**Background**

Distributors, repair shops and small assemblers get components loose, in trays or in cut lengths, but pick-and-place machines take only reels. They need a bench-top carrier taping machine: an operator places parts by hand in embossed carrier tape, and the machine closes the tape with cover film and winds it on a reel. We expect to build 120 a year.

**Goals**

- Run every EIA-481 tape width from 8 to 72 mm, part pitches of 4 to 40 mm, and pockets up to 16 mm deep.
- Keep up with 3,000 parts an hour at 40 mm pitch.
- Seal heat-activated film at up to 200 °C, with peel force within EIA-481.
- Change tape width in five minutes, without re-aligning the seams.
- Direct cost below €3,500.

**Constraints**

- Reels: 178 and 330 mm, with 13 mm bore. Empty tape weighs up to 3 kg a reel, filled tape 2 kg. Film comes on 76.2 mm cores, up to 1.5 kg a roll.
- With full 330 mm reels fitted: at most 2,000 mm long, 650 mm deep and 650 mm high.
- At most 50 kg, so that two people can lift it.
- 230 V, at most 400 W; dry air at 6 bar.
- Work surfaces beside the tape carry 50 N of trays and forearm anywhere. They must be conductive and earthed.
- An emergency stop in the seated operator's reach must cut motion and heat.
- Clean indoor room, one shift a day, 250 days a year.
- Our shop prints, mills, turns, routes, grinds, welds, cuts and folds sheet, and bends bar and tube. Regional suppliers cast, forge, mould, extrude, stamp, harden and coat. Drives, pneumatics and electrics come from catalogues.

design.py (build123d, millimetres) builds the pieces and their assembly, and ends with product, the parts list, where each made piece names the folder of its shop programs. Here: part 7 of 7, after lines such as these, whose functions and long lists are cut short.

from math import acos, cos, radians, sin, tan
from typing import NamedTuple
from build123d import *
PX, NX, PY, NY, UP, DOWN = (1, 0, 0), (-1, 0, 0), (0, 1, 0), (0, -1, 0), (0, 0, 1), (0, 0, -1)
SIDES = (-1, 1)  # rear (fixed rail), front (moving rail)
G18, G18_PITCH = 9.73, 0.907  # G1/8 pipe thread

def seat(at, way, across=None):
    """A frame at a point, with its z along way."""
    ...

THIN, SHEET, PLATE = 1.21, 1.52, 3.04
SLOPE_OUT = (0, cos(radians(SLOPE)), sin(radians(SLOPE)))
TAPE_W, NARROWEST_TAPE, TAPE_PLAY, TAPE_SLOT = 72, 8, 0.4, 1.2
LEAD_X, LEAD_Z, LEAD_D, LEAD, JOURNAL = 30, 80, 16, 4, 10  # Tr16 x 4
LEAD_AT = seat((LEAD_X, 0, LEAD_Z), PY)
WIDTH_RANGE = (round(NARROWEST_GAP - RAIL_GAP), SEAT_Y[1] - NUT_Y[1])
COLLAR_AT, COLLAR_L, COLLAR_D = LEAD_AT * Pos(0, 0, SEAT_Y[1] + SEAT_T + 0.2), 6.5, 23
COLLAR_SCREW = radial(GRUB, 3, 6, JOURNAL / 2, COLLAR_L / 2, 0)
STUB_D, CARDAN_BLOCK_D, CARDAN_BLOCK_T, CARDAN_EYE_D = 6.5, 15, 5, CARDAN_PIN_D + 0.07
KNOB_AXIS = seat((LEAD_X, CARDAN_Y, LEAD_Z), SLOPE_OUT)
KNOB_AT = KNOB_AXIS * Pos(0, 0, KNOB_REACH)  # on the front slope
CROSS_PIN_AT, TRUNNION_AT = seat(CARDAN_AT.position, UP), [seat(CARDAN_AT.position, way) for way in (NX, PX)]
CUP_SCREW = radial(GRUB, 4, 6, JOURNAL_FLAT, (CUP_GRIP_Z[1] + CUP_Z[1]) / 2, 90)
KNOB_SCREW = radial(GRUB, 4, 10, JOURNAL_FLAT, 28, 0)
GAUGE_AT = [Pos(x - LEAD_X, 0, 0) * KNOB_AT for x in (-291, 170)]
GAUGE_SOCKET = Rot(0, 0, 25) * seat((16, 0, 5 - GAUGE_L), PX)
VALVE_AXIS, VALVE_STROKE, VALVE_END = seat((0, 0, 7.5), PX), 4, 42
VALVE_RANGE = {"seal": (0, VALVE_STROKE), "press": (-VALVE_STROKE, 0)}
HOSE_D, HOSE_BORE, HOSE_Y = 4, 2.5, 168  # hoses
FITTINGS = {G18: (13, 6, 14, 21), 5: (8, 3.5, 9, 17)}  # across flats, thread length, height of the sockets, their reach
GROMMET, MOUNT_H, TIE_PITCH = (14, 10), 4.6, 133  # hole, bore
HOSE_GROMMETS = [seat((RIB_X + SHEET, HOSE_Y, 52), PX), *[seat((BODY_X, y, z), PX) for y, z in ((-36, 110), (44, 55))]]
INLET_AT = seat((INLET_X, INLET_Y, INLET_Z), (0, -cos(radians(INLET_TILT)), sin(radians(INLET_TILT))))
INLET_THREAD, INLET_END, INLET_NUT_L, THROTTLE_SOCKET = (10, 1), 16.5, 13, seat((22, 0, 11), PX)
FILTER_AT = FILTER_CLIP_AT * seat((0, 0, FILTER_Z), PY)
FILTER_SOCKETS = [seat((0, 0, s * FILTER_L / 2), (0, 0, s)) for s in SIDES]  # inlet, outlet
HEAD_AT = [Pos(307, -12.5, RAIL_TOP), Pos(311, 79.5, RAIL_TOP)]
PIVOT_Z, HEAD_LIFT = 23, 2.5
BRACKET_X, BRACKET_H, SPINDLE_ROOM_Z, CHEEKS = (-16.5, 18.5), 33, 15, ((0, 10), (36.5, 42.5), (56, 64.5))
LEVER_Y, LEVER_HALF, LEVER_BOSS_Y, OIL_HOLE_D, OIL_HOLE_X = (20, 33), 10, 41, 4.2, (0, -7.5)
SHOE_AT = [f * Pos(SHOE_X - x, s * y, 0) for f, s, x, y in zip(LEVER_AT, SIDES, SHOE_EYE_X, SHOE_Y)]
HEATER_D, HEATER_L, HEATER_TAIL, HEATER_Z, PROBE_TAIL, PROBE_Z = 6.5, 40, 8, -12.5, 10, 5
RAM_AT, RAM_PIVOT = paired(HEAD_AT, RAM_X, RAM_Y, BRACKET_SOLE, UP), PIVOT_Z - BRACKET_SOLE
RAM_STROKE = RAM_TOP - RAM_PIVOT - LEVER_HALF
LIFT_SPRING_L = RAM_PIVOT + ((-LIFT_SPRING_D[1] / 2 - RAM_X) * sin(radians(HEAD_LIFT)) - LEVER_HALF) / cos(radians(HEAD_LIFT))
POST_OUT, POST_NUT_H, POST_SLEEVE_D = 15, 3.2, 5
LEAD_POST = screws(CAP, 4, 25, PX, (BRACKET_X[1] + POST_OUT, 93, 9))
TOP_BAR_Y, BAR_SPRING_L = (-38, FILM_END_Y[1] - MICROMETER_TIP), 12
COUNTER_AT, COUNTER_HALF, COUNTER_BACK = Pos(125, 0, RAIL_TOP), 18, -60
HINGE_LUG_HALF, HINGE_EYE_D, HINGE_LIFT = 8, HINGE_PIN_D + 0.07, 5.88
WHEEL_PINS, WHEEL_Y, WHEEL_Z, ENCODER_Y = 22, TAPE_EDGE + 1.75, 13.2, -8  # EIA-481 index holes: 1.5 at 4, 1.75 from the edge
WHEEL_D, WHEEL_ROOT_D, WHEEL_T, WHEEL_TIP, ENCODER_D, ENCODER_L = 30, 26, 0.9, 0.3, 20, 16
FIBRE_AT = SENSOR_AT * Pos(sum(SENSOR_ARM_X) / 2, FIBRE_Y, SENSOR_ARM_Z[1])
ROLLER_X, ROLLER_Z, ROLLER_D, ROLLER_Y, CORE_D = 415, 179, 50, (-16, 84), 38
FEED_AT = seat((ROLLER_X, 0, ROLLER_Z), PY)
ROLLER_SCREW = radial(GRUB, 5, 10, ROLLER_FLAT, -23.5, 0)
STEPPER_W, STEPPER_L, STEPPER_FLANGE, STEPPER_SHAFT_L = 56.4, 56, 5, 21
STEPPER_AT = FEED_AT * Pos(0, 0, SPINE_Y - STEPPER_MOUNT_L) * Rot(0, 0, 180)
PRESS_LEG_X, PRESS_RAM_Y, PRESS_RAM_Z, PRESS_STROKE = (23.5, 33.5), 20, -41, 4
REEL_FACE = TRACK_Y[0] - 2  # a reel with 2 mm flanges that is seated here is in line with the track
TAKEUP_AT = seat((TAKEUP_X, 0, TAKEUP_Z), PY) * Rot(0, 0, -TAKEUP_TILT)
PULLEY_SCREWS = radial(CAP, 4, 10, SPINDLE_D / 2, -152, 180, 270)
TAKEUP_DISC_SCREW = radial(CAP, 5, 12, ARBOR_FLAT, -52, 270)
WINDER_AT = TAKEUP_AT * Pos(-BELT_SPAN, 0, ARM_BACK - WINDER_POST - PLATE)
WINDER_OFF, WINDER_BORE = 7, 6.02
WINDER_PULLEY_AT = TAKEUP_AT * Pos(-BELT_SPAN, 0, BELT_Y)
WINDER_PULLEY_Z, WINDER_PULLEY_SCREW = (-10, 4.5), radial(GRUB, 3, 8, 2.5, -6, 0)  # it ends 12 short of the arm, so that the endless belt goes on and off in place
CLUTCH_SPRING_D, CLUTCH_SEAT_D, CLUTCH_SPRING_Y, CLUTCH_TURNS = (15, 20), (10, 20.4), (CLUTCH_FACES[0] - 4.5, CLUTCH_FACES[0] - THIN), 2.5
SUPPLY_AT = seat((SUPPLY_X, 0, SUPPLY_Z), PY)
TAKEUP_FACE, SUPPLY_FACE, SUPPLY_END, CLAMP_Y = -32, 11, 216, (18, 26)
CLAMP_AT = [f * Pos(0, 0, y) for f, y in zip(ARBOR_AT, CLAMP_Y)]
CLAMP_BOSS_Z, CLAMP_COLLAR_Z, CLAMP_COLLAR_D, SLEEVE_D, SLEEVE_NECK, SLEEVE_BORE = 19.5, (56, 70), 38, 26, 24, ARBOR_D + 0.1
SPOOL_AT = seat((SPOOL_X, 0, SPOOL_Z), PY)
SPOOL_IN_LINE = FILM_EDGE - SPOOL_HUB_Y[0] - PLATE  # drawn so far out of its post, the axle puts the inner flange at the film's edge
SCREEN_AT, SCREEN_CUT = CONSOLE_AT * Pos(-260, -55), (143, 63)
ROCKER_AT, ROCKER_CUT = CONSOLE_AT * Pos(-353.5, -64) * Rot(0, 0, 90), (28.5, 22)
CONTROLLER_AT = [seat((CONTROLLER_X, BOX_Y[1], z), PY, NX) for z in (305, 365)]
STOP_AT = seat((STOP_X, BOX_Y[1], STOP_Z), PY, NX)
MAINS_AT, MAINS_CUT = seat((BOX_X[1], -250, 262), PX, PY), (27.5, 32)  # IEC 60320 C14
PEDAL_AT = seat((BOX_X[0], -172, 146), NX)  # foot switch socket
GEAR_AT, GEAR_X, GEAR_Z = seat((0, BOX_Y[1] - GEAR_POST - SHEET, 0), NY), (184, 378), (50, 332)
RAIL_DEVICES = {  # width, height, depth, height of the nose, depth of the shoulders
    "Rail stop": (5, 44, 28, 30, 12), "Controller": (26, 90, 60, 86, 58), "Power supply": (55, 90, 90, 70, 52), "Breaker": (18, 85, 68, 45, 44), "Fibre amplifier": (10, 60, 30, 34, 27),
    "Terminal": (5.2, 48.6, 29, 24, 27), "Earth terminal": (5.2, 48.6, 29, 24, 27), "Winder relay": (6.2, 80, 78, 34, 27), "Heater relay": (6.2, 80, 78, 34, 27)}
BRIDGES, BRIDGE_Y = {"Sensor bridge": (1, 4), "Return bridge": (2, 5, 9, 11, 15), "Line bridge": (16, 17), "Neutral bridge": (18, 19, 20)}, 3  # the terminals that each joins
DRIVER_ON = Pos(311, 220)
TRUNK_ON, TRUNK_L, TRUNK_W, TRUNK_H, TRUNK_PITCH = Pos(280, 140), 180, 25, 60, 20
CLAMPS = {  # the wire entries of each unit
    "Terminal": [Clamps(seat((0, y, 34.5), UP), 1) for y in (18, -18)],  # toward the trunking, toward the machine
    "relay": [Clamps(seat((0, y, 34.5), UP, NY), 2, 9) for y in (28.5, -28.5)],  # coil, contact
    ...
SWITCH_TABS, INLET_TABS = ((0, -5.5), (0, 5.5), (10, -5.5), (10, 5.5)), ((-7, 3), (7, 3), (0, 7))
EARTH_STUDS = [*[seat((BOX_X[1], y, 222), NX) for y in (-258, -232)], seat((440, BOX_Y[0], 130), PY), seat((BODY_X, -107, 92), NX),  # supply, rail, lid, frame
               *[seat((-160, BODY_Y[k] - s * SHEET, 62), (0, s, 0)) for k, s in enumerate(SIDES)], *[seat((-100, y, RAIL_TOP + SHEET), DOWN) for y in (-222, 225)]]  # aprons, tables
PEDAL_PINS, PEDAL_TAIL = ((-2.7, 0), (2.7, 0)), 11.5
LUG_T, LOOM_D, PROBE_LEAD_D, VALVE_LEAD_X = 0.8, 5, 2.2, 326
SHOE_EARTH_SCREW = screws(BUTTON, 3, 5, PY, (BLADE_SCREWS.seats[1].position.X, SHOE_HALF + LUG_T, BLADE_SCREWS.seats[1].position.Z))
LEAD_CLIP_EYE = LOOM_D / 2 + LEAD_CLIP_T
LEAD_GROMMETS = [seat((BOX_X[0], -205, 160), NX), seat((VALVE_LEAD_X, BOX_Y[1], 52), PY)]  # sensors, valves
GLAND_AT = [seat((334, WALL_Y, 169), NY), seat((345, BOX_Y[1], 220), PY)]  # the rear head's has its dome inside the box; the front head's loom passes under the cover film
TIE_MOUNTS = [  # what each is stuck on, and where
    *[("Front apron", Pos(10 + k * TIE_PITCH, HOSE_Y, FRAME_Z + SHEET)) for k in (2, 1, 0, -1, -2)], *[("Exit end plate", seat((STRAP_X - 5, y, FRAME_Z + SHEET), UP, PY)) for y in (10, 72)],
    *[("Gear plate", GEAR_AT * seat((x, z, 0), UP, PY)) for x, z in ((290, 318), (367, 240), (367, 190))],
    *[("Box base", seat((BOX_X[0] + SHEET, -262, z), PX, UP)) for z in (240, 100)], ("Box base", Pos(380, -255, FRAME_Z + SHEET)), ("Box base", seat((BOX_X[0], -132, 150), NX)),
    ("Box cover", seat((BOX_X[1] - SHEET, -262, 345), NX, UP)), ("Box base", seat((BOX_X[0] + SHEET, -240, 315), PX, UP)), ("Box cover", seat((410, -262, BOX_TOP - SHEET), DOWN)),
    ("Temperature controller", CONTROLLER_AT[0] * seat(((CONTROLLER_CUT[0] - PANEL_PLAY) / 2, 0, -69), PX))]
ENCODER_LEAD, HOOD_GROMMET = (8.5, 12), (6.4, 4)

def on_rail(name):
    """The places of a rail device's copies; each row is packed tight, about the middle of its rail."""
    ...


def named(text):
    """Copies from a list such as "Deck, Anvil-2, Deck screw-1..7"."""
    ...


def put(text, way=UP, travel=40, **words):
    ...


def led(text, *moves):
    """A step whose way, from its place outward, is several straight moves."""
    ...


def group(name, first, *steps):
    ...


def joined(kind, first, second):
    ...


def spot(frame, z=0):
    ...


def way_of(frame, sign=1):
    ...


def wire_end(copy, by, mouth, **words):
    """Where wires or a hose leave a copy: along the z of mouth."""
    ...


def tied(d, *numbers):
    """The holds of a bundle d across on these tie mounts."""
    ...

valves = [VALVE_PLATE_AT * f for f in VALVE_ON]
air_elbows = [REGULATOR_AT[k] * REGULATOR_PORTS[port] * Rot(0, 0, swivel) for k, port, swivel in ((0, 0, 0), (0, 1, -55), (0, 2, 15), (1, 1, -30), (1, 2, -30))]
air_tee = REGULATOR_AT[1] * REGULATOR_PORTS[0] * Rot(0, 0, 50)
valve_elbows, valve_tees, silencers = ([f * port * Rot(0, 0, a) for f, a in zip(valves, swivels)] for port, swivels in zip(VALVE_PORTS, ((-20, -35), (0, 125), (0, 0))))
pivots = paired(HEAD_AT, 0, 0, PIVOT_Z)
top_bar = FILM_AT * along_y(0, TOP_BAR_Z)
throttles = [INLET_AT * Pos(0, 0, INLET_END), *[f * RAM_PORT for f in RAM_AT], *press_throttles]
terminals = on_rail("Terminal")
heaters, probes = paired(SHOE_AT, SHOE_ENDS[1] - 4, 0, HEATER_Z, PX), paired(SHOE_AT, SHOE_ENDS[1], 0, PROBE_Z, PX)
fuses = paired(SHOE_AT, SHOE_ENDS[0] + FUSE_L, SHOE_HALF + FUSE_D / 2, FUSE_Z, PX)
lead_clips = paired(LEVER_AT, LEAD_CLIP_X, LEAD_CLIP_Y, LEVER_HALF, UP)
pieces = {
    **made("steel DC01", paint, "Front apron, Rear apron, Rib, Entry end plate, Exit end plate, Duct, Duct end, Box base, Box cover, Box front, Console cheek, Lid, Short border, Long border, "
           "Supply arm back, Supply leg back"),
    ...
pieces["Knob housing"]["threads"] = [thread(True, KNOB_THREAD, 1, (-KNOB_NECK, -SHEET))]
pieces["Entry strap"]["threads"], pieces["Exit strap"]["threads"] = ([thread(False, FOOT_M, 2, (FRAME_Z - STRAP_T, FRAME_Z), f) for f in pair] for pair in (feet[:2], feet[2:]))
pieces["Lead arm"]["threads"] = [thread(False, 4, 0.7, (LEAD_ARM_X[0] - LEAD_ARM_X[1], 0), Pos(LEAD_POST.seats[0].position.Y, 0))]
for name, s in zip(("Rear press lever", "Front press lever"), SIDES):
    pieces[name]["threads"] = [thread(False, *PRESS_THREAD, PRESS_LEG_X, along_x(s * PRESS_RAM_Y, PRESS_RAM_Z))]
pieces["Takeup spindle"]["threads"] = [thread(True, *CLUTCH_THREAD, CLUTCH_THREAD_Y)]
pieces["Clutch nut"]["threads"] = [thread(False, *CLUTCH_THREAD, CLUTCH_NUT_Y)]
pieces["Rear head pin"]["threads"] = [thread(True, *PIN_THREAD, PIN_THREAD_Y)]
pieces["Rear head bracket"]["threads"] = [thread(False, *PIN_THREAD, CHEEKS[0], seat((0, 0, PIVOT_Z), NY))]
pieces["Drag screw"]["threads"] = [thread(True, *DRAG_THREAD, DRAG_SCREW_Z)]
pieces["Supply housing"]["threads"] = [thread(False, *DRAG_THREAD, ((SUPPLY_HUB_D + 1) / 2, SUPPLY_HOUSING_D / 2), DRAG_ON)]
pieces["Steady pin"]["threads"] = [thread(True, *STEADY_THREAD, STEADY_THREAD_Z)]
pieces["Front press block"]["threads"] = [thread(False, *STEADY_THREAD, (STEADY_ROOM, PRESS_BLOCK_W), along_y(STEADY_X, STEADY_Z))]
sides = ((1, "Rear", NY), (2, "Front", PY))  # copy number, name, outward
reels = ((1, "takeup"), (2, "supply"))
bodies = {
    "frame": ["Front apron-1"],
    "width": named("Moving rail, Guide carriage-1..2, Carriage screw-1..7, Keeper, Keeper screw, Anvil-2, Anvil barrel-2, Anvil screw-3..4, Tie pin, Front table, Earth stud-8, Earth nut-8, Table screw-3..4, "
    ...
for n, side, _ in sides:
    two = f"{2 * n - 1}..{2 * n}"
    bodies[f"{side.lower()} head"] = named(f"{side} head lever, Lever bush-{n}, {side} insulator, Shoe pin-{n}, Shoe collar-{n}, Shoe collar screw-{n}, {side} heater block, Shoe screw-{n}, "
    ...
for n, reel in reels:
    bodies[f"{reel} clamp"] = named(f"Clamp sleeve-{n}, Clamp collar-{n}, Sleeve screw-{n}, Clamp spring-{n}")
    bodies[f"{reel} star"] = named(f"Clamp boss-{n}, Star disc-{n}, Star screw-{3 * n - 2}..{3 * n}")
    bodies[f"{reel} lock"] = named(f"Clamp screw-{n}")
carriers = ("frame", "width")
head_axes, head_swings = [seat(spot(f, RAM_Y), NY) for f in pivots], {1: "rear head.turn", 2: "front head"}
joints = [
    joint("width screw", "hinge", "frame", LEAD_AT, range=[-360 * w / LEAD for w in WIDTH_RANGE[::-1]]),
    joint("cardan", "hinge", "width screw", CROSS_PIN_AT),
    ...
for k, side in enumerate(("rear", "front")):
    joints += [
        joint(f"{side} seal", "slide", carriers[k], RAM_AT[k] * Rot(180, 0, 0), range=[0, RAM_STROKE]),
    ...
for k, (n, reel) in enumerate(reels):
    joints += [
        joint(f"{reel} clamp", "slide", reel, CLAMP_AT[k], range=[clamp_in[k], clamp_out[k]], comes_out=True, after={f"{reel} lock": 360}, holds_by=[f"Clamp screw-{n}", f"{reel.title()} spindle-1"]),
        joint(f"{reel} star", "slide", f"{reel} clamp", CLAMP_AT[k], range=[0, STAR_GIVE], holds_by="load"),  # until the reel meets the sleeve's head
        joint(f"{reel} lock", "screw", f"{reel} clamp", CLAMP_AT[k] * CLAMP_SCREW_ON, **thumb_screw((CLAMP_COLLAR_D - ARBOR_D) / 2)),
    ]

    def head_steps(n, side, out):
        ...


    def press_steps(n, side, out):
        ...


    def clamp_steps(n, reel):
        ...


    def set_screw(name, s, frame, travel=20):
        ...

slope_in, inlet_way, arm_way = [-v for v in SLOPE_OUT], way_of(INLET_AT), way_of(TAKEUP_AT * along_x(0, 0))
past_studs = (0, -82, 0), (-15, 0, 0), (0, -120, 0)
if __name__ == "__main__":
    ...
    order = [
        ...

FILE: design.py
        group("knob housing", "Knob housing", put("Screw bush-3", slope_in), put("Screw bush-4", SLOPE_OUT)), put("@knob housing", SLOPE_OUT), put("Housing nut", slope_in, 20),
        group("rear seat", "Screw seat-1", put("Screw bush-1", PY)), group("front seat", "Screw seat-2", put("Screw bush-2", NY)),
        group("width drive", "Lead screw", put("Lead nut", PY, 52, lead=LEAD, at=spot(LEAD_AT)), put("@rear seat", NY), put("@front seat", PY), put("Screw collar", PY),
              set_screw("Collar screw", COLLAR_SCREW, COLLAR_AT), put("Cardan block", PY), put("Cross pin", DOWN), put("Cardan cup", SLOPE_OUT), put("Trunnion pin-1", NX), put("Trunnion pin-2", PX)),
        group("deck", "Deck", put("@width drive", DOWN), put("Seat screw-1..4"), put("Slide strip"), put("Rail dowel-1..2"), put("Guide rail-1..2"), put("Guide screw-1..10"), put("Guide carriage-1..2", PY, 70)),
        led("@deck", (0, 0, 15), (0, -45, 0), (0, 0, 100)), put("Deck screw-1..7"),
        put("Knob shaft", SLOPE_OUT, 80), led("Cup screw", way_of(KNOB_AXIS * CUP_SCREW.seats[0], 25), (0, -30, 0), (0, 0, -80)), put("Knob", SLOPE_OUT), set_screw("Knob screw", KNOB_SCREW, KNOB_AT),
        group("moving rail", "Moving rail", put("Drive pin", DOWN)),
        put("Fixed rail"), put("Rail screw-1..3"), put("@moving rail", UP, 80), put("Carriage screw-1..7"), put("Keeper", DOWN), put("Keeper screw"),
        put("Anvil-1..2"), put("Anvil barrel-1..2", DOWN), put("Anvil screw-1..4"),
        group("inlet", "Inlet strap", put("Air inlet", way_of(INLET_AT, -1)), put("Inlet nut", inlet_way), put("Throttle-1", inlet_way)), put("@inlet", DOWN, 130), put("Inlet screw-1..2", NY, 20),
        put("Rear press block", PX), put("Front press block", PX), put("Press block screw-1..4"), put("Steady pin", PY, 70), *[step for side in sides for step in press_steps(*side)],
        put("Tie strap"), put("Tie screw-1..2"), put("Tie pin"), put("Lock block", PY), put("Lock block screw-1..2", PY), put("Lock screw", NX, 60),
        group("lay rod", "Lay rod", put("Lay rod cap", PY)), put("@lay rod"), put("Rod saddle-1..2"), put("Saddle screw-1..4"), put("Lay screw"), *[step for side in sides for step in head_steps(*side)],
        group("film guide", "Film post", put("Low film bar", PY), put("Low bar screw-1..2", PX), put("Bar spring", PY), put("Top film bar", PY), put("Rear film guide", PY, 130), put("Front film guide", PY, 100),
              put("Film guide screw-1..2", PX), put("Film end block", PY), put("End block screw", NX), put("Micrometer sleeve-2, Micrometer spindle-2", PY), put("Film stem screw", NX)),
        put("@film guide", UP, 80), put("Film post screw-1..2", NY),

        put("Counter bracket"), put("Counter screw-1..2", NY),
        group("counter", "Counter holder", put("Counter foot", NY), put("Counter pin", PX), put("Encoder, Encoder shaft", PY), put("Encoder screw"), put("Pinwheel", PY), put("Pinwheel screw"),
              put("Counter hood", UP, 50), put("Hood screw-1", NX), put("Hood screw-2", PX), put("Hood grommet", NY, 10)),
        put("@counter", UP, 60), put("Holder screw"),
        put("Sensor foot"), put("Sensor foot screw-1..2", NY),
        group("sensor", "Sensor post", put("Sensor arm", NX), put("Sensor arm screw", PX), put("Fibre head"), put("Fibre nut", DOWN), put("Fibre lens", DOWN)), put("@sensor"), put("Sensor post screw", NY),
        put("Table support-1..2"), put("Support screw-1..4"), group("rear table", "Rear table", put("Earth stud-7"), put("Earth nut-7", DOWN)),
        group("front table", "Front table", put("Earth stud-8"), put("Earth nut-8", DOWN)), put("@rear table", NX, 30), put("@front table", PY, 200), put("Table screw-1..4", UP, 20),
        put("Rear entry guide, Front entry guide"), put("Entry screw-1..4"),
        group("box", "Box front", put("Console cheek", NY), put("Box base", NY, 200), put("Box cover", UP), put("Spine stud-1..7", PY), put("Gear post-1..4", PY), put("Earth stud-1..2", PX),
              put("Earth nut-1..2", NX, 15), put("Gland-1", NY, 15), put("Grommet-5, Gland-2, Gland nut-1", PY, 15), put("Gland nut-2", NY), put("Grommet-4, Tie mount-14", NX, 10),
              put("Pedal socket", NX, 20), put("Socket nut", PX, 20)),
        put("@box", NY, 120), put("Foot pad-3, Foot stem-3", DOWN), put("Foot nut-3", UP, 15), put("Box deck screw-1..3", NY), put("Box duct screw-1..2", PX),
        led("Spine", *past_studs), led("Spine nut-1..7", *past_studs), led("Tie mount-15", (-8, 0, 0), (0, -110, 0)), led("Tie mount-11..12, Tie mount-16", (8, 0, 0), (0, -110, 0)), put("Tie mount-13", UP, 8), put("Tie mount-17", DOWN, 8),
        group("feed shaft", "Feed shaft", put("Feed inner ring-2, Feed outer ring-2", NY, 130)),
        group("feed", "Feed housing", put("Feed inner ring-1, Feed outer ring-1", NY), put("@feed shaft", PY, 150), put("Feed circlip", NY)),
        put("@feed", NY, 400), put("Feed washer-1..4", NY), put("Feed housing screw-1..4", NY), put("Coupling", NY), put("Stepper mount", NY, 170), put("Stepper motor, Stepper shaft", NY, 150),
        put("Stepper screw-1..4", NY, 80), led("Coupling screw-1..2", (-60, 0, 0), (0, -200, 0)),
        group("roller", "Roller core", put("Roller tyre", PY, 120)), put("@roller", PY, 130), set_screw("Roller screw", ROLLER_SCREW, FEED_AT),
        group("takeup spindle", "Takeup spindle", put("Reel circlip-1", NY, 100), put("Reel inner ring-2, Reel outer ring-2", NY, 100)),
        group("takeup arm", "Takeup arm", put("Takeup housing", PY), put("Takeup housing screw-1..2", NY), put("Reel inner ring-1, Reel outer ring-1", NY), put("@takeup spindle", PY, 110),
              put("Clutch hub", NY), *[put(f"Pulley screw-{n}", way_of(TAKEUP_AT * s)) for n, s in enumerate(PULLEY_SCREWS.seats, 1)],
              put("Takeup pulley", NY), put("Clutch washer", NY), put("Clutch spring", NY), put("Clutch nut", NY),
              put("Takeup disc", PY, 270), set_screw("Takeup disc screw", TAKEUP_DISC_SCREW, TAKEUP_AT)),
        put("@takeup arm", arm_way, 120), put("Takeup arm screw-1..4", NY), put("Winder post-1..4", NY),
        group("winder", "Winder plate", put("Winder motor, Winder shaft", NY), put("Winder screw-1..3", PY), put("Winder pulley", PY), set_screw("Winder pulley screw", WINDER_PULLEY_SCREW, WINDER_PULLEY_AT)),
        put("@winder", NY, 160), put("Winder plate screw-1..4", NY, 80), {"put": ["Belt-1"], "in_place": "threaded"},  # a bight goes through the box's slot and over the winder pulley's nose, the other over the clutch nut
        group("spool hub", "Spool hub", put("Spool inner ring-1, Spool outer ring-1", NY), put("Spool inner ring-2, Spool outer ring-2", PY), put("Inner flange", NY), put("Flange screw-1..3", NY)),
        group("spool flange", "Core sleeve", put("Outer flange", NY), put("Core ring", NY), put("Core screw-1..3", NY)),
        group("spool", "Spool axle", put("Brake washer-1", NY, 120), put("Spool collar-1", NY, 120), put("Spool collar screw-1", PX), put("@spool hub", PY, 200), put("Brake washer-2", PY, 80),
              put("Spool spring", PY, 80), put("Spool collar-2", PY), put("Spool collar screw-2", PX)),
        put("Spool spacer", NY), put("Spool arm", PX, 90), put("Spool arm screw-1..4", NY), put("Spool post", PY), put("Spool post screw-1..2", NY), put("@spool", PY, 100), put("Axle screw"),
        put("@spool flange", PY, 160), put("Flange thumb screw", PX),
        group("supply housing", "Supply housing", put("Reel inner ring-3, Reel outer ring-3", NY)),
        group("supply spindle", "Supply spindle", put("Reel circlip-2", NY), put("Reel inner ring-4, Reel outer ring-4", NY)),
        group("supply seat", "Supply hub", put("Supply disc", PY), put("Supply boss", PY), put("Supply disc screw-1..3", PY)),
        put("@supply housing", PY), put("Supply housing screw-1..2", NY), put("@supply spindle", PY, 90), put("Reel circlip-3", NY), put("@supply seat", PY, 280), put("Supply hub screw", PX),
        put("Drag pad", PX), put("Drag spring", PX), put("Drag screw", PX), put("Oil plug"), *[step for reel in reels for step in clamp_steps(*reel)],
        group("gear", "Gear plate", put("Gear plate nut-1..8", PY), put("Top device rail, Low device rail", NY), put("Device rail screw-1..4", NY),
              *[put(f"{name}-{n + 1}", NY, 100) for name in RAIL_DEVICES for n in range(len(on_rail(name)))], put(", ".join(BRIDGES), NY),
              put("Trunking, Stepper driver, Tie mount-8..10", NY), put("Trunking screw-1..2, Driver screw-1..2", NY, 70)),
        put("Stop button body, Stop button head", PY), put("Stop button ring", NY), led("@gear", (0, -16, 0), (5, 0, 12), (0, -200, 0)), put("Gear plate screw-1..4", NY), put("Mains inlet", PX),
        put("Touch screen", SLOPE_OUT), put("Screen clamp", slope_in), put("Mains switch, Mains rocker", SLOPE_OUT), put("Temperature controller-1..2", PY, 100), put("Controller clamp-1..2", NY, 100),
        put("Tie mount-18", NX, 8), put("Stop button contacts", NY),
        group("lid", "Lid", put("Short border-1..2, Long border", NY), put("Lid nut-1..2", PX), put("Lid nut-3..4", NX), put("Earth stud-3", NY), put("Earth nut-3", PY)),
        put("Trunking cover", NY, 8), put("@lid", NY), put("Lid screw-1..2", NX), put("Lid screw-3..4", PX),
    ]

    def socket(copy, frame, size, way=PX):
        _, _, high, reach = FITTINGS[size]
        return wire_end(copy, "fitting", frame * seat((0, 0, high), way) * Pos(0, 0, reach))

    def within(end):
        return list(Vector(end["at"]) - 2 * Vector(end["out"]))

    def hose(start, finish):
        return {"kind": "grey PU air hose", "d": HOSE_D, "from": start, "to": finish}

    def air_line(name, start, finish, *way, **words):
        return {"name": name, "ends": {"a": start, "b": finish}, "runs": [["a", *way, "b"]], "cables": [hose("a", "b")], **words}

    elbow = {n: socket(f"Air elbow-{n}", f, G18) for n, f in enumerate(air_elbows, 1)}
    throttle = {n: wire_end(f"Throttle-{n}", "fitting", f * THROTTLE_SOCKET) for n, f in enumerate(throttles, 1)}
    valve_in = {n: socket(f"Valve elbow-{n}", f, 5) for n, f in enumerate(valve_elbows, 1)}
    valve_out = {(n, way): socket(f"Valve tee-{n}", f, 5, way) for n, f in enumerate(valve_tees, 1) for way in (PX, NX)}
    filter_in, filter_out = (wire_end("Air filter", "fitting", FILTER_AT * f) for f in FILTER_SOCKETS)
    dial = {n: wire_end(f"Gauge case-{n}", "fitting", f * GAUGE_SOCKET) for n, f in enumerate(GAUGE_AT, 1)}
    span, before_deck = TIE_PITCH + 1, "Tie mount-7"
    air_lines = [
        {"name": "Air loom",
         "ends": {"tee": socket("Air tee", air_tee, G18), "in": elbow[1], "out": elbow[2], "valve": valve_in[2], "press": valve_out[2, NX], "front": throttle[5]},
         "holds": {**tied(2 * HOSE_D, 1, 2, 3, 4, 5, 6), **tied(HOSE_D, 7)},
         "runs": [["tee", 125, (320, 110, 47), (316, 150, 52), "t1", span, "t2", span, spot(HOSE_GROMMETS[0]), "t3", span, "t4", span, "t5", 76, "in"],
                  ["valve", 46, "t6", 63, "t7", 146, (322, 155, 46), "t1"], ["t5", 140, (-312, 156, 49), (-322, 112, 47), "out"],
                  ["press", 100, (338, -52, 46), "t6", 150, (345, 36, 53), spot(HOSE_GROMMETS[2]), (415, 58, 58), "front"]],
         "cables": [hose("tee", "in"), hose("out", "valve"), hose("press", "front")]},
        air_line("Inlet air", throttle[1], filter_in, 52, (310, -60, 50)),
        air_line("Filtered air", filter_out, socket("Air tee", air_tee, G18, UP), 71, after="Air filter-1"),
        air_line("Seal air", elbow[4], valve_in[1], 150, (308, 142, 58), (322, 112, 50), (338, 75, 55), after=before_deck),
        air_line("Press gauge", elbow[3], dial[1], 122, (-285, 136, 111), (-252, 148, 98), after=before_deck),
        air_line("Seal gauge", elbow[5], dial[2], 150, (255, 155, 90), after=before_deck),
        air_line("Rear seal", valve_out[1, PX], throttle[2], 92, (326, -28, 94)),
        air_line("Front seal", valve_out[1, NX], throttle[3], 120, (334, 85, 100)),
        air_line("Rear press", valve_out[2, PX], throttle[4], 260, (352, -30, 112), spot(HOSE_GROMMETS[1]), (455, -46, 108), (490, -12, 116), (476, 20, 120)),
    ]

    def pinned(copy, by, mouths):
        """An end with a wire at each of the named mouths."""
        middle = sum((f.position for f in mouths.values()), Vector()) / len(mouths)
        return {**wire_end(copy, by, next(iter(mouths.values()))), "at": list(middle), "pins": {str(pin): spot(f) for pin, f in mouths.items()}}

    def clamped(copy, k, pins, frame=None):
        """Row k of a unit's wire entries; a dash skips one."""
        name, _, n = named(copy)[0].partition("-")
        poles = CLAMPS["relay" if name.endswith("relay") else name][k].poles()
        return pinned(copy, "ferrule", {pin: (frame or on_rail(name)[int(n) - 1]) * pole for pin, pole in zip(pins.split(), poles) if pin != "-"})

    def strip(side, *numbers):
        """Terminals by their numbers, on the trunking's side (0) or the machine's (1). The earth terminals count on from 21."""
        row, middle = terminals + on_rail("Earth terminal"), (numbers[0] + numbers[-1]) // 2
        copy = f"Terminal-{middle}" if middle <= len(terminals) else f"Earth terminal-{middle - len(terminals)}"
        return pinned(copy, "ferrule", {n: row[n - 1] * CLAMPS["Terminal"][side].mouth for n in numbers})

    def tabs(copy, frame, z, pins, places, by="spade 6.3"):
        return pinned(copy, by, {pin: frame * seat((x, y, z), DOWN) for pin, (x, y) in zip(pins.split(), places)})

    def lug(n, way):
        return {"on": f"Earth stud-{n}", "by": "ring M4", "at": spot(EARTH_STUDS[n - 1], SHEET), "out": way, "row": way_of(EARTH_STUDS[n - 1])}

    def fork(at, way):
        return {"at": at, "along": list(Vector(way).normalized())}

    def trunk(y, *stations):
        return {f"k{x}": fork((x, y, TRUNK_ON.position.Y), PX) for x in stations}

    def dressed(*via, **words):
        return {"via": via, "dressed": True, **words}

    def sleeved(*via):
        return {"via": via, "cover": "grey sleeve"}

    def wires(size, amps, *links):
        """Each link is "net from to colour"."""
        return [[net, a, b, f"{size} {colour}", amps] for net, a, b, colour in map(str.split, links)]

    def head_loom(n, side, outside, inside, probe_way):
        k, post = n - 1, LEAD_POST.pair(HEAD_AT).seats[n - 1].position
        earth, eye, gland = SHOE_EARTH_SCREW.pair(SHOE_AT).seats[k], Vector(spot(lead_clips[k], LEAD_CLIP_EYE)), GLAND_AT[k].position
        return {
            "name": f"{side} head",
            "ends": {"heater": wire_end(f"Heater-{n}", "lead", heaters[k] * Pos(0, 0, HEATER_TAIL), row=PY, pitch=2), "probe": wire_end(f"Thermocouple-{n}", "lead", probes[k] * Pos(0, 0, PROBE_TAIL)),
                     "earth": {"on": f"Shoe earth screw-{n}", "by": "ring M3", "at": spot(earth, -LUG_T), "out": way_of(heaters[k]), "row": way_of(earth)},
                     "fuse": wire_end(f"Thermal fuse-{n}", "lead", fuses[k], row=way_of(SHOE_AT[k]), pitch=2),
                     "relay": clamped(f"Heater relay-{n}", 1, "- 14"), "x": strip(1, 18 + n, 20 + n), "pid": clamped(f"Temperature controller-{n}", 1, "K+ K-", CONTROLLER_AT[k])},
            "holds": {"shoe": fork(list(eye - (0, SIDES[k] * 14, 0)), (0, SIDES[k], 0)), "clip": {"by": f"Lead clip-{n}", "at": list(eye), "along": PY},
                      "post": {"tie": f"Lead post-{n}", "at": list(post + (-6.5, 0, (POST_SLEEVE_D + LOOM_D) / 2)), "along": PY}, "gland": {"by": f"Gland-{n}", "at": spot(GLAND_AT[k], 15), "along": PY},
                      **(tied(PROBE_LEAD_D, 18) if k else {}), "in": fork((gland.X, (-160, -151)[k], gland.Z), NY), "low": fork((336 + 12 * k, -226, 78), DOWN)},
            "runs": [sleeved("heater", 38, "shoe"), sleeved("fuse", 60, "shoe"), ["earth", 29, "shoe"], ["probe", (21, 20)[k], "shoe"], sleeved("shoe", 14, "clip", *outside, "in"), ["in", *probe_way, "pid"],
                     dressed("in", *inside, "low", cover="grey sleeve"), ["low", 70, "relay"], ["low", 60, "x"]],
            "wires": wires("0.5 mm2 PTFE", 0.45, f"H{n} relay.14 fuse.1 brown", f"F{n} fuse.2 heater.1 brown", f"N x.{18 + n} heater.2 blue")
            + wires("0.5 mm2 PTFE", 0, f"PE x.{20 + n} earth.1 green-yellow"),
            "cables": [{"kind": "2x0.2 PTFE thermocouple cable", "d": PROBE_LEAD_D, "from": "probe", "to": "pid", "cores": [[f"K{n}+", "1", "K+", "green", 0], [f"K{n}-", "2", "K-", "white", 0]]}]}

    pids = {f"pid{n}": clamped(f"Temperature controller-{n}", 0, "L N AL1 AL2 Q+ Q-", f) for n, f in enumerate(CONTROLLER_AT, 1)}
    amplifier, fibre_ports = on_rail("Fibre amplifier")[0], dict(zip(("send", "receive"), CLAMPS["Fibre amplifier"][0].poles()))
    wiring = [
        {"name": "Mains",
         "ends": {"inlet": tabs("Mains inlet", MAINS_AT, -25, "L N", INLET_TABS), "switch": tabs("Mains switch", ROCKER_AT, -19, "L N L1 N1", SWITCH_TABS), "breaker": clamped("Breaker", 0, "L N")},
         "holds": tied(LOOM_D, 8, 15, 17),
         "runs": [sleeved("inlet", 120, (412, -258, 285), (450, -262, 318), "t15", 145, (452, -262, 435), "t17", 150, (362, -256, 425), (354, -228, 386), "switch"),
                  sleeved("switch", 150, (335, -208, 368), (298, -152, 342), "t8", 59, "breaker")],
         "wires": wires("0.75 mm2", 1.4, "L0 inlet.L switch.L brown", "N0 inlet.N switch.N blue", "L1 switch.L1 breaker.L brown", "N1 switch.N1 breaker.N blue")},
        {"name": "Supply earth", "ends": {"inlet": tabs("Mains inlet", MAINS_AT, -25, "PE", INLET_TABS[2:]), "stud": lug(1, UP)},
         "runs": [["inlet", 90, (418, -262, 255), (435, -268, 240), (455, -262, 243), "stud"]], "wires": wires("1.5 mm2", 0, "PE inlet.PE stud.1 green-yellow")},
        *[{"name": f"{side} table earth", "ends": {"table": lug(n + 6, NX), "frame": lug(n + 4, UP)}, "runs": [["table", length, (-148, y, 138), "frame"]],
           "wires": wires("1.5 mm2", 0, "PE table.1 frame.1 green-yellow")} for n, side, length, y in ((1, "Rear", 130, -214), (2, "Front", 140, 214))],  # the front one has slack for the rail's travel
        {"name": "Mains loom",
         "ends": {"breaker": clamped("Breaker", 1, "L N"), "supply": clamped("Power supply", 1, "PE N L"), "x": strip(0, 16, 17, 18, 19), "pe": strip(0, 21, 22, 23), "box": lug(2, DOWN), "lid": lug(3, NX)},
         "holds": {**trunk(-150, 292, 310), "out": fork((380, -255, 135), NY)},
         "runs": [dressed("supply", (260, -160, 152), (268, -150, 140), "k292"), dressed("breaker", (280, -155, 150), "k292"), dressed("k292", "k310", **{"in": "Trunking-1"}),
                  dressed("k310", (320, -165, 132), (320, -184, 118), "x"), dressed("k310", (333, -150, 140), (340, -165, 132), (340, -184, 118), "pe"),
                  ["pe", 115, (345, -228, 112), "out"], ["out", 140, (452, -250, 160), "box"], ["out", 150, (370, -275, 185), (395, -282, 168), "lid"]],
         "wires": wires("0.75 mm2", 1.4, "L breaker.L x.16 brown", "N breaker.N x.18 blue") + wires("0.75 mm2", 0.5, "L x.17 supply.L brown", "N x.19 supply.N blue")
         + wires("1.5 mm2", 0, "PE pe.21 supply.PE green-yellow", "PE pe.22 box.1 green-yellow", "PE pe.23 lid.1 green-yellow")},
        {"name": "Control loom",
         "ends": {"in": clamped("Controller", 0, "24V 0V VS X0 X1 X2 X3 X4"), "out": clamped("Controller", 1, "UP Y0 Y1 Y2 Y3 Y4"), "dc": clamped("Power supply", 0, "P1 P2 M1 M2"),
                  "driver": clamped("Stepper driver", 0, "PUL DIR COM GND VDC", GEAR_AT * DRIVER_ON), "coil": clamped("Winder relay", 0, "A1 A2"),
                  "pedal": tabs("Pedal socket", PEDAL_AT, -PEDAL_TAIL, "1 2", PEDAL_PINS, "lead"),
                  "xa": strip(0, 1, 2, 3), "xb": strip(0, 4, 6, 7), "xc": strip(0, 8, 9, 10, 11), "xd": strip(0, 12, 13, 14, 15)},
         "holds": trunk(-172, 210, 230, 250, 270, 290),
         "runs": [dressed("pedal", "k210", "k230", "k250", "k270", "k290", **{"in": "Trunking-1"}),
                  dressed("k210", (200, -180, 152), (198, -218, 175), "in"), dressed("k230", (220, -182, 152), (210, -218, 175), "out"), dressed("k230", (240, -173, 152), "dc"),
                  dressed("k230", (221, -180, 128), (223, -186, 114), "xa"), dressed("k230", (240, -180, 128), (242, -186, 114), "xb"),
                  dressed("k250", (260, -180, 128), (262, -186, 114), "xc"), dressed("k270", (280, -180, 128), (283, -186, 114), "xd"),
                  dressed("k290", (299, -183, 128), "coil"), dressed("k290", (300, -180, 152), (310, -208, 180), "driver")],
         "wires": wires("0.5 mm2", 2.5, "+24V dc.P2 xd.12 red", "0V dc.M2 xa.2 black") + wires("0.5 mm2", 2, "+24S xd.13 driver.VDC orange", "0V xc.11 driver.GND black")
         + wires("0.5 mm2", 0.5, "+24V dc.P1 in.24V red", "0V dc.M1 in.0V black", "+24S xd.13 out.UP orange")
         + wires("0.25 mm2", 0.1, "VS in.VS xa.1 red", "VS xb.4 pedal.1 red", "A xb.6 in.X0 white", "B xb.7 in.X1 white", "PART xa.3 in.X2 white", "PEDAL pedal.2 in.X3 white",
                 "STOP xd.14 in.X4 white", "STEP out.Y0 driver.PUL violet", "DIR out.Y1 driver.DIR violet", "0V xc.9 driver.COM black", "WIND out.Y2 coil.A1 violet",
                 "0V xd.15 coil.A2 black", "SEAL out.Y3 xc.8 violet", "PRESS out.Y4 xc.10 violet")},
        {"name": "Heat control",
         "ends": {**pids, "x": strip(1, 16, 17, 18), "stop": clamped("Stop button contacts", 1, "31 32", STOP_AT),
                  **{f"coil{n}": clamped(f"Heater relay-{n}", 0, "A1 A2") for n in (1, 2)}, **{f"load{n}": clamped(f"Heater relay-{n}", 1, "13") for n in (1, 2)}},
         "holds": {"top": fork((380, -220, 285), (-1, 1, -1)), **tied(9, 9, 10), "coils": fork((377, -195, 122), DOWN), "loads": fork((374, -205, 78), DOWN)},
         "runs": [["pid2", 110, (398, -238, 335), "top"], ["pid1", 55, (397, -232, 297), "top"], dressed("top", (367, -146, 268), "t9", "t10", (378, -160, 160), "coils", "loads", cover="ties"),
                  sleeved("stop", 195, (240, -203, 310), (345, -212, 305), "top"), ["coils", 40, "coil1"], ["coils", 35, "coil2"], ["loads", 48, "load1"], ["loads", 44, "load2"], ["loads", 110, (355, -215, 54), (322, -204, 60), "x"]],
         "wires": wires("0.75 mm2", 0.1, "L x.16 pid1.L brown", "L pid1.L pid2.L brown", "N x.18 pid1.N blue", "N pid1.N pid2.N blue")
         + wires("0.75 mm2", 0.9, "L x.17 stop.31 brown", "LS stop.32 pid1.AL1 brown", "LS pid1.AL1 pid2.AL1 brown", *[f"C{n} pid{n}.AL2 load{n}.13 brown" for n in (1, 2)])
         + wires("0.5 mm2 600 V", 0.02, *[f"Q{n}{sign} pid{n}.Q{sign} coil{n}.{pin} grey" for n in (1, 2) for sign, pin in (("+", "A1"), ("-", "A2"))])},
        {"name": "Stop and winder",
         "ends": {"stop": clamped("Stop button contacts", 0, "11 12 21 22", STOP_AT), "x": strip(1, 12, 13, 14, 15), "relay": clamped("Winder relay", 1, "11 14"),
                  "motor": tabs("Winder motor", WINDER_AT, -63, "1 2", [(-WINDER_OFF, s * 12) for s in SIDES], "solder")},
         "holds": {**tied(5.5, 11, 12, 13), "split": fork((300, -215, 58), PY)},
         "runs": [dressed("stop", (220, -245, 288), (186, -262, 275), "t11", "t12", (186, -262, 58), (295, -258, 56), "split", cover="ties"),
                  {"via": ["motor", 85, (415, -262, 66), "t13", 115, (310, -250, 52), "split"], "cover": "twisted"}, ["split", 50, "x"], ["split", 45, "relay"]],
         "wires": wires("0.5 mm2", 2.5, "+24V x.12 stop.11 red", "+24S stop.12 x.13 orange") + wires("0.5 mm2", 0.01, "+24V x.12 stop.21 red", "STOP stop.22 x.14 white")
         + wires("0.5 mm2", 0.3, "+24S stop.12 relay.11 orange", "M+ relay.14 motor.1 red", "0V x.15 motor.2 black")},
        {"name": "Stepper",
         "ends": {"motor": wire_end("Stepper motor", "lead", STEPPER_AT * seat((STEPPER_W / 2, 0, -48), PX), row=UP, pitch=2), "driver": clamped("Stepper driver", 1, "A+ A- B+ B-", GEAR_AT * DRIVER_ON)},
         "runs": [{"via": ["motor", 140, (335, -240, 205), (313, -220, 235), "driver"], "cover": "twisted"}],
         "wires": wires("0.5 mm2", 2.8, "A+ driver.A+ motor.1 black", "A- driver.A- motor.2 green", "B+ driver.B+ motor.3 red", "B- driver.B- motor.4 blue")},
        {"name": "Screen", "ends": {"plc": clamped("Controller", 2, "1 2 3 4"), "screen": clamped("Touch screen", 0, "1 2 3 4", SCREEN_AT)}, "holds": tied(4.8, 16), "runs": [["plc", 90, "t16", 105, "screen"]],
         "cables": [{"kind": "4x0.25 screened cable", "d": 4.8, "from": "plc", "to": "screen",
                     "cores": [[net, str(pin), str(pin), colour, 0.2] for pin, (net, colour) in enumerate((("VS", "brown"), ("0V", "white"), ("D+", "green"), ("D-", "yellow")), 1)]}]},
        {"name": "Valves",
         "ends": {"x": strip(1, 8, 9, 10, 11), "pe": strip(1, 23), "frame": lug(4, DOWN),
                  **{f"v{n}": wire_end(f"Solenoid valve-{n}", "lead", f * seat((VALVE_END - 6, -9, 7.5), NY), row=PX, pitch=2) for n, f in enumerate(valves, 1)}},
         "holds": {"box": fork((VALVE_LEAD_X, -168, 48), PY), "under": fork(spot(LEAD_GROMMETS[1], 10), PY)},
         "runs": [["x", 105, (275, -196, 50), (312, -188, 46), "box"], ["pe", 65, (338, -194, 54), "box"], sleeved("box", 58, spot(LEAD_GROMMETS[1]), "under"),
                  ["under", 70, (345, -97, 54), "frame"], ["under", 60, (340, -86, 54), "v2"], ["under", 130, (356, -72, 47), (362, -35, 46), "v1"]],
         "wires": wires("0.25 mm2", 0.1, "SEAL x.8 v1.1 red", "0V x.9 v1.2 black", "PRESS x.10 v2.1 red", "0V x.11 v2.2 black") + wires("1.5 mm2", 0, "PE pe.23 frame.1 green-yellow")},
        {"name": "Encoder", "ends": {"encoder": wire_end("Encoder", "lead", COUNTER_AT * seat((ENCODER_LEAD[0], ENCODER_Y - ENCODER_L, ENCODER_LEAD[1]), NY)), "x": strip(1, 4, 5, 6, 7)},
         "holds": tied(3.2, 14), "runs": [["encoder", 122, (138, -60, 167), (167, -105, 152), "t14", 285, (152, -185, 150), spot(LEAD_GROMMETS[0]), (225, -225, 115), (242, -212, 72), "x"]],
         "cables": [{"kind": "4x0.14 screened cable", "d": 3.2, "from": "encoder", "to": "x",
                     "cores": [[net, str(pin), str(pin + 3), colour, 0.05] for pin, (net, colour) in enumerate((("VS", "brown"), ("0V", "blue"), ("A", "black"), ("B", "white")), 1)]}]},
        {"name": "Fibre",
         "ends": {"head": wire_end("Fibre head", "lead", FIBRE_AT * Pos(0, 0, 8)), **{port: wire_end("Fibre amplifier", "spring", amplifier * pole) for port, pole in fibre_ports.items()}},
         "holds": {"split": fork(spot(amplifier * CLAMPS["Fibre amplifier"][0].mouth, 30), PY)},
         "runs": [{"via": ["head", 570, (86, -12, 234), (105, -130, 195), (135, -190, 170), spot(LEAD_GROMMETS[0]), (215, -240, 160), (218, -240, 118), "split"], "cover": "bonded"},
                  *[["split", 28.1, port] for port in fibre_ports]],
         "cables": [{"kind": "black plastic fibre", "d": 1.3, "from": "head", "to": port} for port in fibre_ports]},
        {"name": "Amplifier", "ends": {"amplifier": wire_end("Fibre amplifier", "lead", amplifier * CLAMPS["Fibre amplifier"][1].mouth, row=UP, pitch=1.5), "x": strip(1, 1, 2, 3)},
         "runs": [["amplifier", 55, (217, -192, 66), "x"]], "wires": wires("0.25 mm2", 0.05, "VS x.1 amplifier.1 brown", "0V x.2 amplifier.2 blue", "PART amplifier.3 x.3 black")},
        head_loom(1, "Rear", (110, (286, -62, 199), (326, -82, 184), "post", 33, "gland", 23), ((335, -205, 162), (336, -228, 125)), (270, (345, -245, 230), (425, -240, 292))),
        head_loom(2, "Front", (120, (290, 128, 202), (332, 142, 194), "post", 370, (340, 202, 194), (342, 170, 221), (344, 30, 221), "gland", 45), ((350, -205, 188), (349, -228, 125)),
                  (135, (352, -182, 228), (388, -190, 260), "t18", 115, (398, -206, 336), (426, -246, 346))),
    ]

    def advance(k, pitch=40):
        """Every wheel's angle after k pockets, with tape at a radius of 60 on the reels and film at 55."""
        turn = k * pitch / radians(1)
        return {"feed": -turn / (ROLLER_D / 2), "counter": -turn / 14, "winder": turn / 60, "supply": -turn / 60, "spool": -turn / 55}

    heads_down, heads_up = {"seal valve": VALVE_STROKE, "rear seal": RAM_STROKE, "front seal": RAM_STROKE}, {"seal valve": 0, "rear seal": 0, "front seal": 0}
    nips_open, nips_shut = {"press valve": -VALVE_STROKE, "rear press": PRESS_STROKE, "front press": PRESS_STROKE}, {"press valve": 0, "rear press": 0, "front press": 0}
    product = {
        "name": "Semi-automatic SMT carrier taping machine",
        "yearly": 120,
        "pieces": pieces,
        "bodies": bodies,
        "joins": [
            *joined("weld", "Rib, Entry end plate, Exit end plate", "Front apron"), *joined("weld", "Rib, Entry end plate", "Rear apron"), *joined("weld", "Duct end-1..2", "Duct"),  # TIG, stitched
            *joined("weld", "Box base, Box cover, Console cheek", "Box front"), *joined("weld", "Box cover", "Box base"),  # TIG, ground flush
            *joined("weld", "Supply leg, Supply rim, Supply root", "Supply arm"), *joined("weld", "Supply leg, Supply root, Supply arm back, Supply leg back", "Supply rim"),  # TIG
            *joined("weld", "Supply leg back, Supply root", "Supply arm back"),  # TIG
            *joined("weld", "Short border-1..2, Long border", "Lid"),  # spot welds
            *joined("glue", "Slide strip, Roller tyre", "Deck, Roller core"), *[[f"Tie mount-{n}", f"{name}-1", "glue"] for n, (name, _) in enumerate(TIE_MOUNTS, 1)],
            *joined("snap", "Grommet-1", "Rib"), *joined("snap", "Grommet-2..3", "Exit end plate"), *joined("snap", "Grommet-4..5, Hood grommet", "Box base, Box front, Counter hood"),
            *joined("press", "Deck nut-1..2", "Rear apron"), *joined("press", "Deck nut-3..5", "Front apron"), *joined("press", "Deck nut-6..7", "Duct"), *joined("press", "Lid nut-1..4", "Lid"),
            *joined("press", "Spine stud-1..7, Gear post-1..4", "Box front"), *joined("press", "Gear plate nut-1..8", "Gear plate"),
            *joined("press", "Screw bush-1..2", "Screw seat-1..2"), *joined("press", "Screw bush-3..4", "Knob housing"),
            *joined("press", "Press pin-1..2, Drive pin", "Fixed rail, Moving rail, Moving rail"), *joined("press", "Nip inner ring-1..2", "Nip axle-1..2"),
            *joined("press", "Lay rod cap, Cross pin", "Lay rod, Lead screw"), *joined("press", "Trunnion pin-1..2", "Cardan cup"),
            *joined("press", "Rail dowel-1..2", "Deck"), *joined("press", "Counter pin", "Counter foot"), *joined("clamp", "Fuse clip-1..2", "Thermal fuse-1..2"),
            *joined("press", "Lever bush-1, Shoe pin-1, Lever bush-2, Shoe pin-2", "Rear head lever, Front head lever"),
            *joined("press", "Feed outer ring-1, Reel outer ring-1, Reel outer ring-3", "Feed housing, Takeup housing, Supply housing"), *joined("press", "Spool outer ring-1..2", "Spool hub"),
            *joined("press", "Feed inner ring-2, Reel inner ring-2, Reel inner ring-4", "Feed shaft, Takeup spindle, Supply spindle"),
            *joined("snap", "Feed circlip, Reel circlip-1, Mains switch, Mains inlet", "Feed shaft, Takeup spindle, Box front, Box cover"), *joined("snap", "Reel circlip-2..3", "Supply spindle"),
            *joined("snap", "Regulator knob-1..2, Controller clamp-1..2", "Regulator-1..2, Temperature controller-1..2"), *joined("snap", "Screen clamp, Stop button contacts", "Touch screen, Stop button body"),  # the knobs pull out and turn
            *joined("press", "Gauge dial-1, Gauge window-1, Gauge dial-2, Gauge window-2", "Gauge case-1..2"), *joined("press", "Gauge needle-1..2", "Gauge dial-1..2"),
            *joined("snap", "Rail stop-1..2, Breaker, Power supply, Controller", "Top device rail"), *joined("snap", "Trunking cover", "Trunking"), *joined("snap", "Air filter", "Filter clip"),
            *joined("snap", "Rail stop-3..5, Terminal-1..20, Earth terminal-1..3, Fibre amplifier, Winder relay, Heater relay-1..2", "Low device rail"),
            *[[f"{name}-1", f"Terminal-{n}", "press"] for name, ways in BRIDGES.items() for n in ways], *joined("press", "Earth stud-1..8", "Box cover, Box cover, Lid, Exit end plate, Rear apron, Front apron, Rear table, Front table"),  # hardened studs, which clinch into stainless sheet too
        ],
        "joints": joints,
        "loops": [{"between": ["cardan", "width knob"], "at": spot(TRUNNION_AT[1], CARDAN_BLOCK_D / 2 - 1), "axis": way_of(TRUNNION_AT[1])}],
        "couples": [
            {"follows": "width", "drive": "width screw", "ratio": -LEAD / 360, "between": named("Lead nut, Lead screw")},
            {"follows": "takeup", "drive": "winder", "between": named("Takeup pulley, Winder pulley"), "belt": "Belt-1"},
            *[{"follows": f"{side.lower()} nip", "drive": "feed", "between": [f"Nip outer ring-{n}", "Roller tyre-1"], "friction": True} for n, side, _ in sides],
        ],
        "followers": [
            {"joint": "seam", "between": named("Head pin, Micrometer spindle-1"), "toward": 1},
            {"joint": "rear head.slide", "between": named("Lever bush-1, Rear head pin"), "toward": 1},
            {"joint": "film guides", "between": named("Top film bar, Micrometer spindle-2"), "toward": 1},
            *[{"joint": head_swings[n], "between": [f"{side} head lever-1", f"Rod washer-{n}"], "toward": -1} for n, side, _ in sides],
            *[{"joint": f"{side.lower()} lever", "between": [f"Press rod-{n}", f"{side} press block-1"], "toward": 1} for n, side, _ in sides],
        ],

        "stops": [
            {"joint": "width", "at": WIDTH_RANGE[0], "between": named("Drive pin, Deck")},
            {"joint": "width", "at": WIDTH_RANGE[1], "between": named("Lead nut, Screw seat-2")},
            {"joint": "tension", "at": 0, "between": named("Clutch nut, Takeup spindle")},
            {"joint": "counter lift", "at": 0, "between": named("Counter holder, Fixed rail")},
            {"joint": "counter lift", "at": HINGE_LIFT, "between": named("Counter hood, Counter foot")},
            *[{"joint": head_swings[n], "at": HEAD_LIFT, "between": [f"{side} blade-1", f"Anvil-{n}"]} for n, side, _ in sides],
        ],
        "springs": [
            *[{"copy": f"Lift spring-{n}", "from": [carriers[n - 1], spot(RAM_AT[n - 1])], "to": [f"{side.lower()} head", spot(RAM_AT[n - 1], LIFT_SPRING_L)]} for n, side, _ in sides],
            *[{"copy": f"Seam spring-{n}", "from": [carriers[n - 1], spot(pivots[n - 1], CHEEKS[0][1])], "to": [f"{side.lower()} head", spot(pivots[n - 1], LEVER_Y[0] + 1)]} for n, side, _ in sides],
            *[{"copy": f"Clamp spring-{n}", "from": [f"{reel} clamp", spot(CLAMP_AT[n - 1], CLAMP_COLLAR_Z[0])], "to": [f"{reel} star", spot(CLAMP_AT[n - 1], CLAMP_BOSS_Z)]} for n, reel in reels],
            {"copy": "Clutch spring-1", "from": ["takeup", spot(TAKEUP_AT, CLUTCH_SPRING_Y[1])], "to": ["tension", spot(TAKEUP_AT, CLUTCH_SPRING_Y[0])]},
            {"copy": "Bar spring-1", "from": ["frame", spot(top_bar, TOP_BAR_Y[0] - BAR_SPRING_L)], "to": ["film guides", spot(top_bar, TOP_BAR_Y[0])]},
        ],
        "drives": [
            {"joint": "feed", "by": named("Stepper motor, Stepper shaft"), "rated": 0.9, "peak": 1.2, "speed": 345},  # 150 mm/s of tape
            {"joint": "winder", "by": named("Winder motor, Winder shaft"), "rated": 0.7, "peak": 1.4, "speed": 210},
            *[{"joint": f"{side.lower()} seal", "by": [f"Seal cylinder-{n}", f"Seal rod-{n}"], "rated": 41, "peak": 59, "speed": 50} for n, side, _ in sides],
            *[{"joint": f"{side.lower()} press", "by": [f"Press cylinder-{n}", f"Press rod-{n}"], "rated": 13, "peak": 50, "speed": 50} for n, side, _ in sides],  # 78 mm2 at 2 and 7 bar, less the spring
            *[{"joint": f"{work} valve", "by": [f"Solenoid valve-{n}", f"Valve spool-{n}"], "rated": 3, "peak": 5, "speed": 300} for n, work in enumerate(("seal", "press"), 1)],
        ],
        "tools": [
            {"on": "Takeup spindle-1", "at": spot(TAKEUP_AT, TAPE_W / 2), "payload_kg": 2},
            {"on": "Supply spindle-1", "at": spot(SUPPLY_AT, TAPE_W / 2), "payload_kg": 3},
            {"on": "Spool hub-1", "at": spot(SPOOL_AT, TAPE_W / 2), "payload_kg": 1.5},
        ],
        "carries": [{"on": [f"{side} table-1"], "newtons": 50} for _, side, _ in sides],  # trays of parts and a resting forearm
        # Supplies and loads
        # 230 V, 1.4 A: Mains inlet (fused 3.15 A), Mains switch, Breaker, Terminal-16..20, then Power supply and both Temperature controllers (0.75 mm2).
        #   Earth: inlet to its own stud on the box; a second stud to the Earth terminals, and from there lid, frame, Power supply and both heater blocks. Each table has a lead to the frame.
        #   Heater-n, 100 W: through the third of the Stop button contacts, the alarm contact of Temperature controller-n, Heater relay-n and Thermal fuse-n (0.5 mm2 PTFE in a sleeve).
        #   Thermocouple-n: type K lead to its controller.
        # 24 V, 4 A from Power supply: Controller 0.2 A, and from its protected outlets Touch screen 0.2 A (with RS-485), Fibre amplifier, Encoder and pedal 0.1 A.
        #   Behind Stop button contacts: Stepper driver 2 A (4 x 0.5 mm2 to Stepper motor), Winder relay and Winder motor 0.3 A, the Controller's outputs with both Solenoid valves 0.2 A.
        #   Controller inputs: Encoder A and B, Fibre amplifier (two fibres to Fibre head), Pedal socket, second stop contact. Outputs: step, direction, Winder relay, both valves.
        # Dry air, 6 bar: Air inlet, Throttle-1, Air filter, then Regulator-2 at 5 bar to Solenoid valve-1 and both Seal cylinders, Regulator-1 at 2 bar to Solenoid valve-2 and both Press cylinders; a gauge on each.
        "cables": [],
        "harnesses": air_lines + [{"after": "Stop button contacts-1", **harness} for harness in wiring],
        "order": order,
        "show": [
            {"move": {"takeup seat": REEL_FACE - TAKEUP_FACE, "supply seat": REEL_FACE - SUPPLY_FACE, "spool axle": SPOOL_IN_LINE}, "seconds": 0.8},
            {"move": nips_open, "seconds": 0.3}, {"move": {"width screw": 3600}, "seconds": 1.2}, {"move": {"width screw": 0}, "seconds": 1.2}, {"move": nips_shut, "seconds": 0.3},
            *[step for k in (1, 2, 3) for step in ({"move": heads_down, "seconds": 0.3}, {"move": heads_up, "seconds": 0.2}, {"move": advance(k), "seconds": 0.6})],
        ],
        "spec": {
            "size": [1656, 540, 553],
            "grams": 42000,
            "volts": 230, "watts": 300, "bar": 6,
            "flows": [
                {"of": "air", "bar": 6, "in": spot(INLET_AT, -15), "out": spot(throttles[0] * THROTTLE_SOCKET, -2), "bore": 1.2},
                {"of": "air", "bar": 6, "in": within(filter_in), "out": within(filter_out), "bore": 2},
                *[{"of": "air", "bar": bar, "in": within(a), "out": within(b), "bore": 2} for bar, a, b in ((2, elbow[1], elbow[2]), (5, socket("Air tee", air_tee, G18, UP), elbow[4]))],
                *[{"of": "air", "bar": bar, "in": within(valve_in[n]), "out": within(valve_out[n, PX]), "open": {f"{work} valve": VALVE_RANGE[work][1]}, "shut": {f"{work} valve": VALVE_RANGE[work][0]}, "bore": 1}
                  for n, work, bar in ((1, "seal", 5), (2, "press", 2))],
            ],
            "work": [{"drive": "width screw", "by": "hand", "out": "width", "travel": WIDTH_RANGE[1] - WIDTH_RANGE[0], "newtons": 30}],
            "hot": {"Heater-1": 200, "Heater-2": 200},
            "mates": [["Takeup spindle-1", "reel arbor", spot(TAKEUP_AT, TAKEUP_FACE), PY], ["Supply spindle-1", "reel arbor", spot(SUPPLY_AT, SUPPLY_FACE), PY], ["Fixed rail-1", "tape track 72"]],
        },
    }
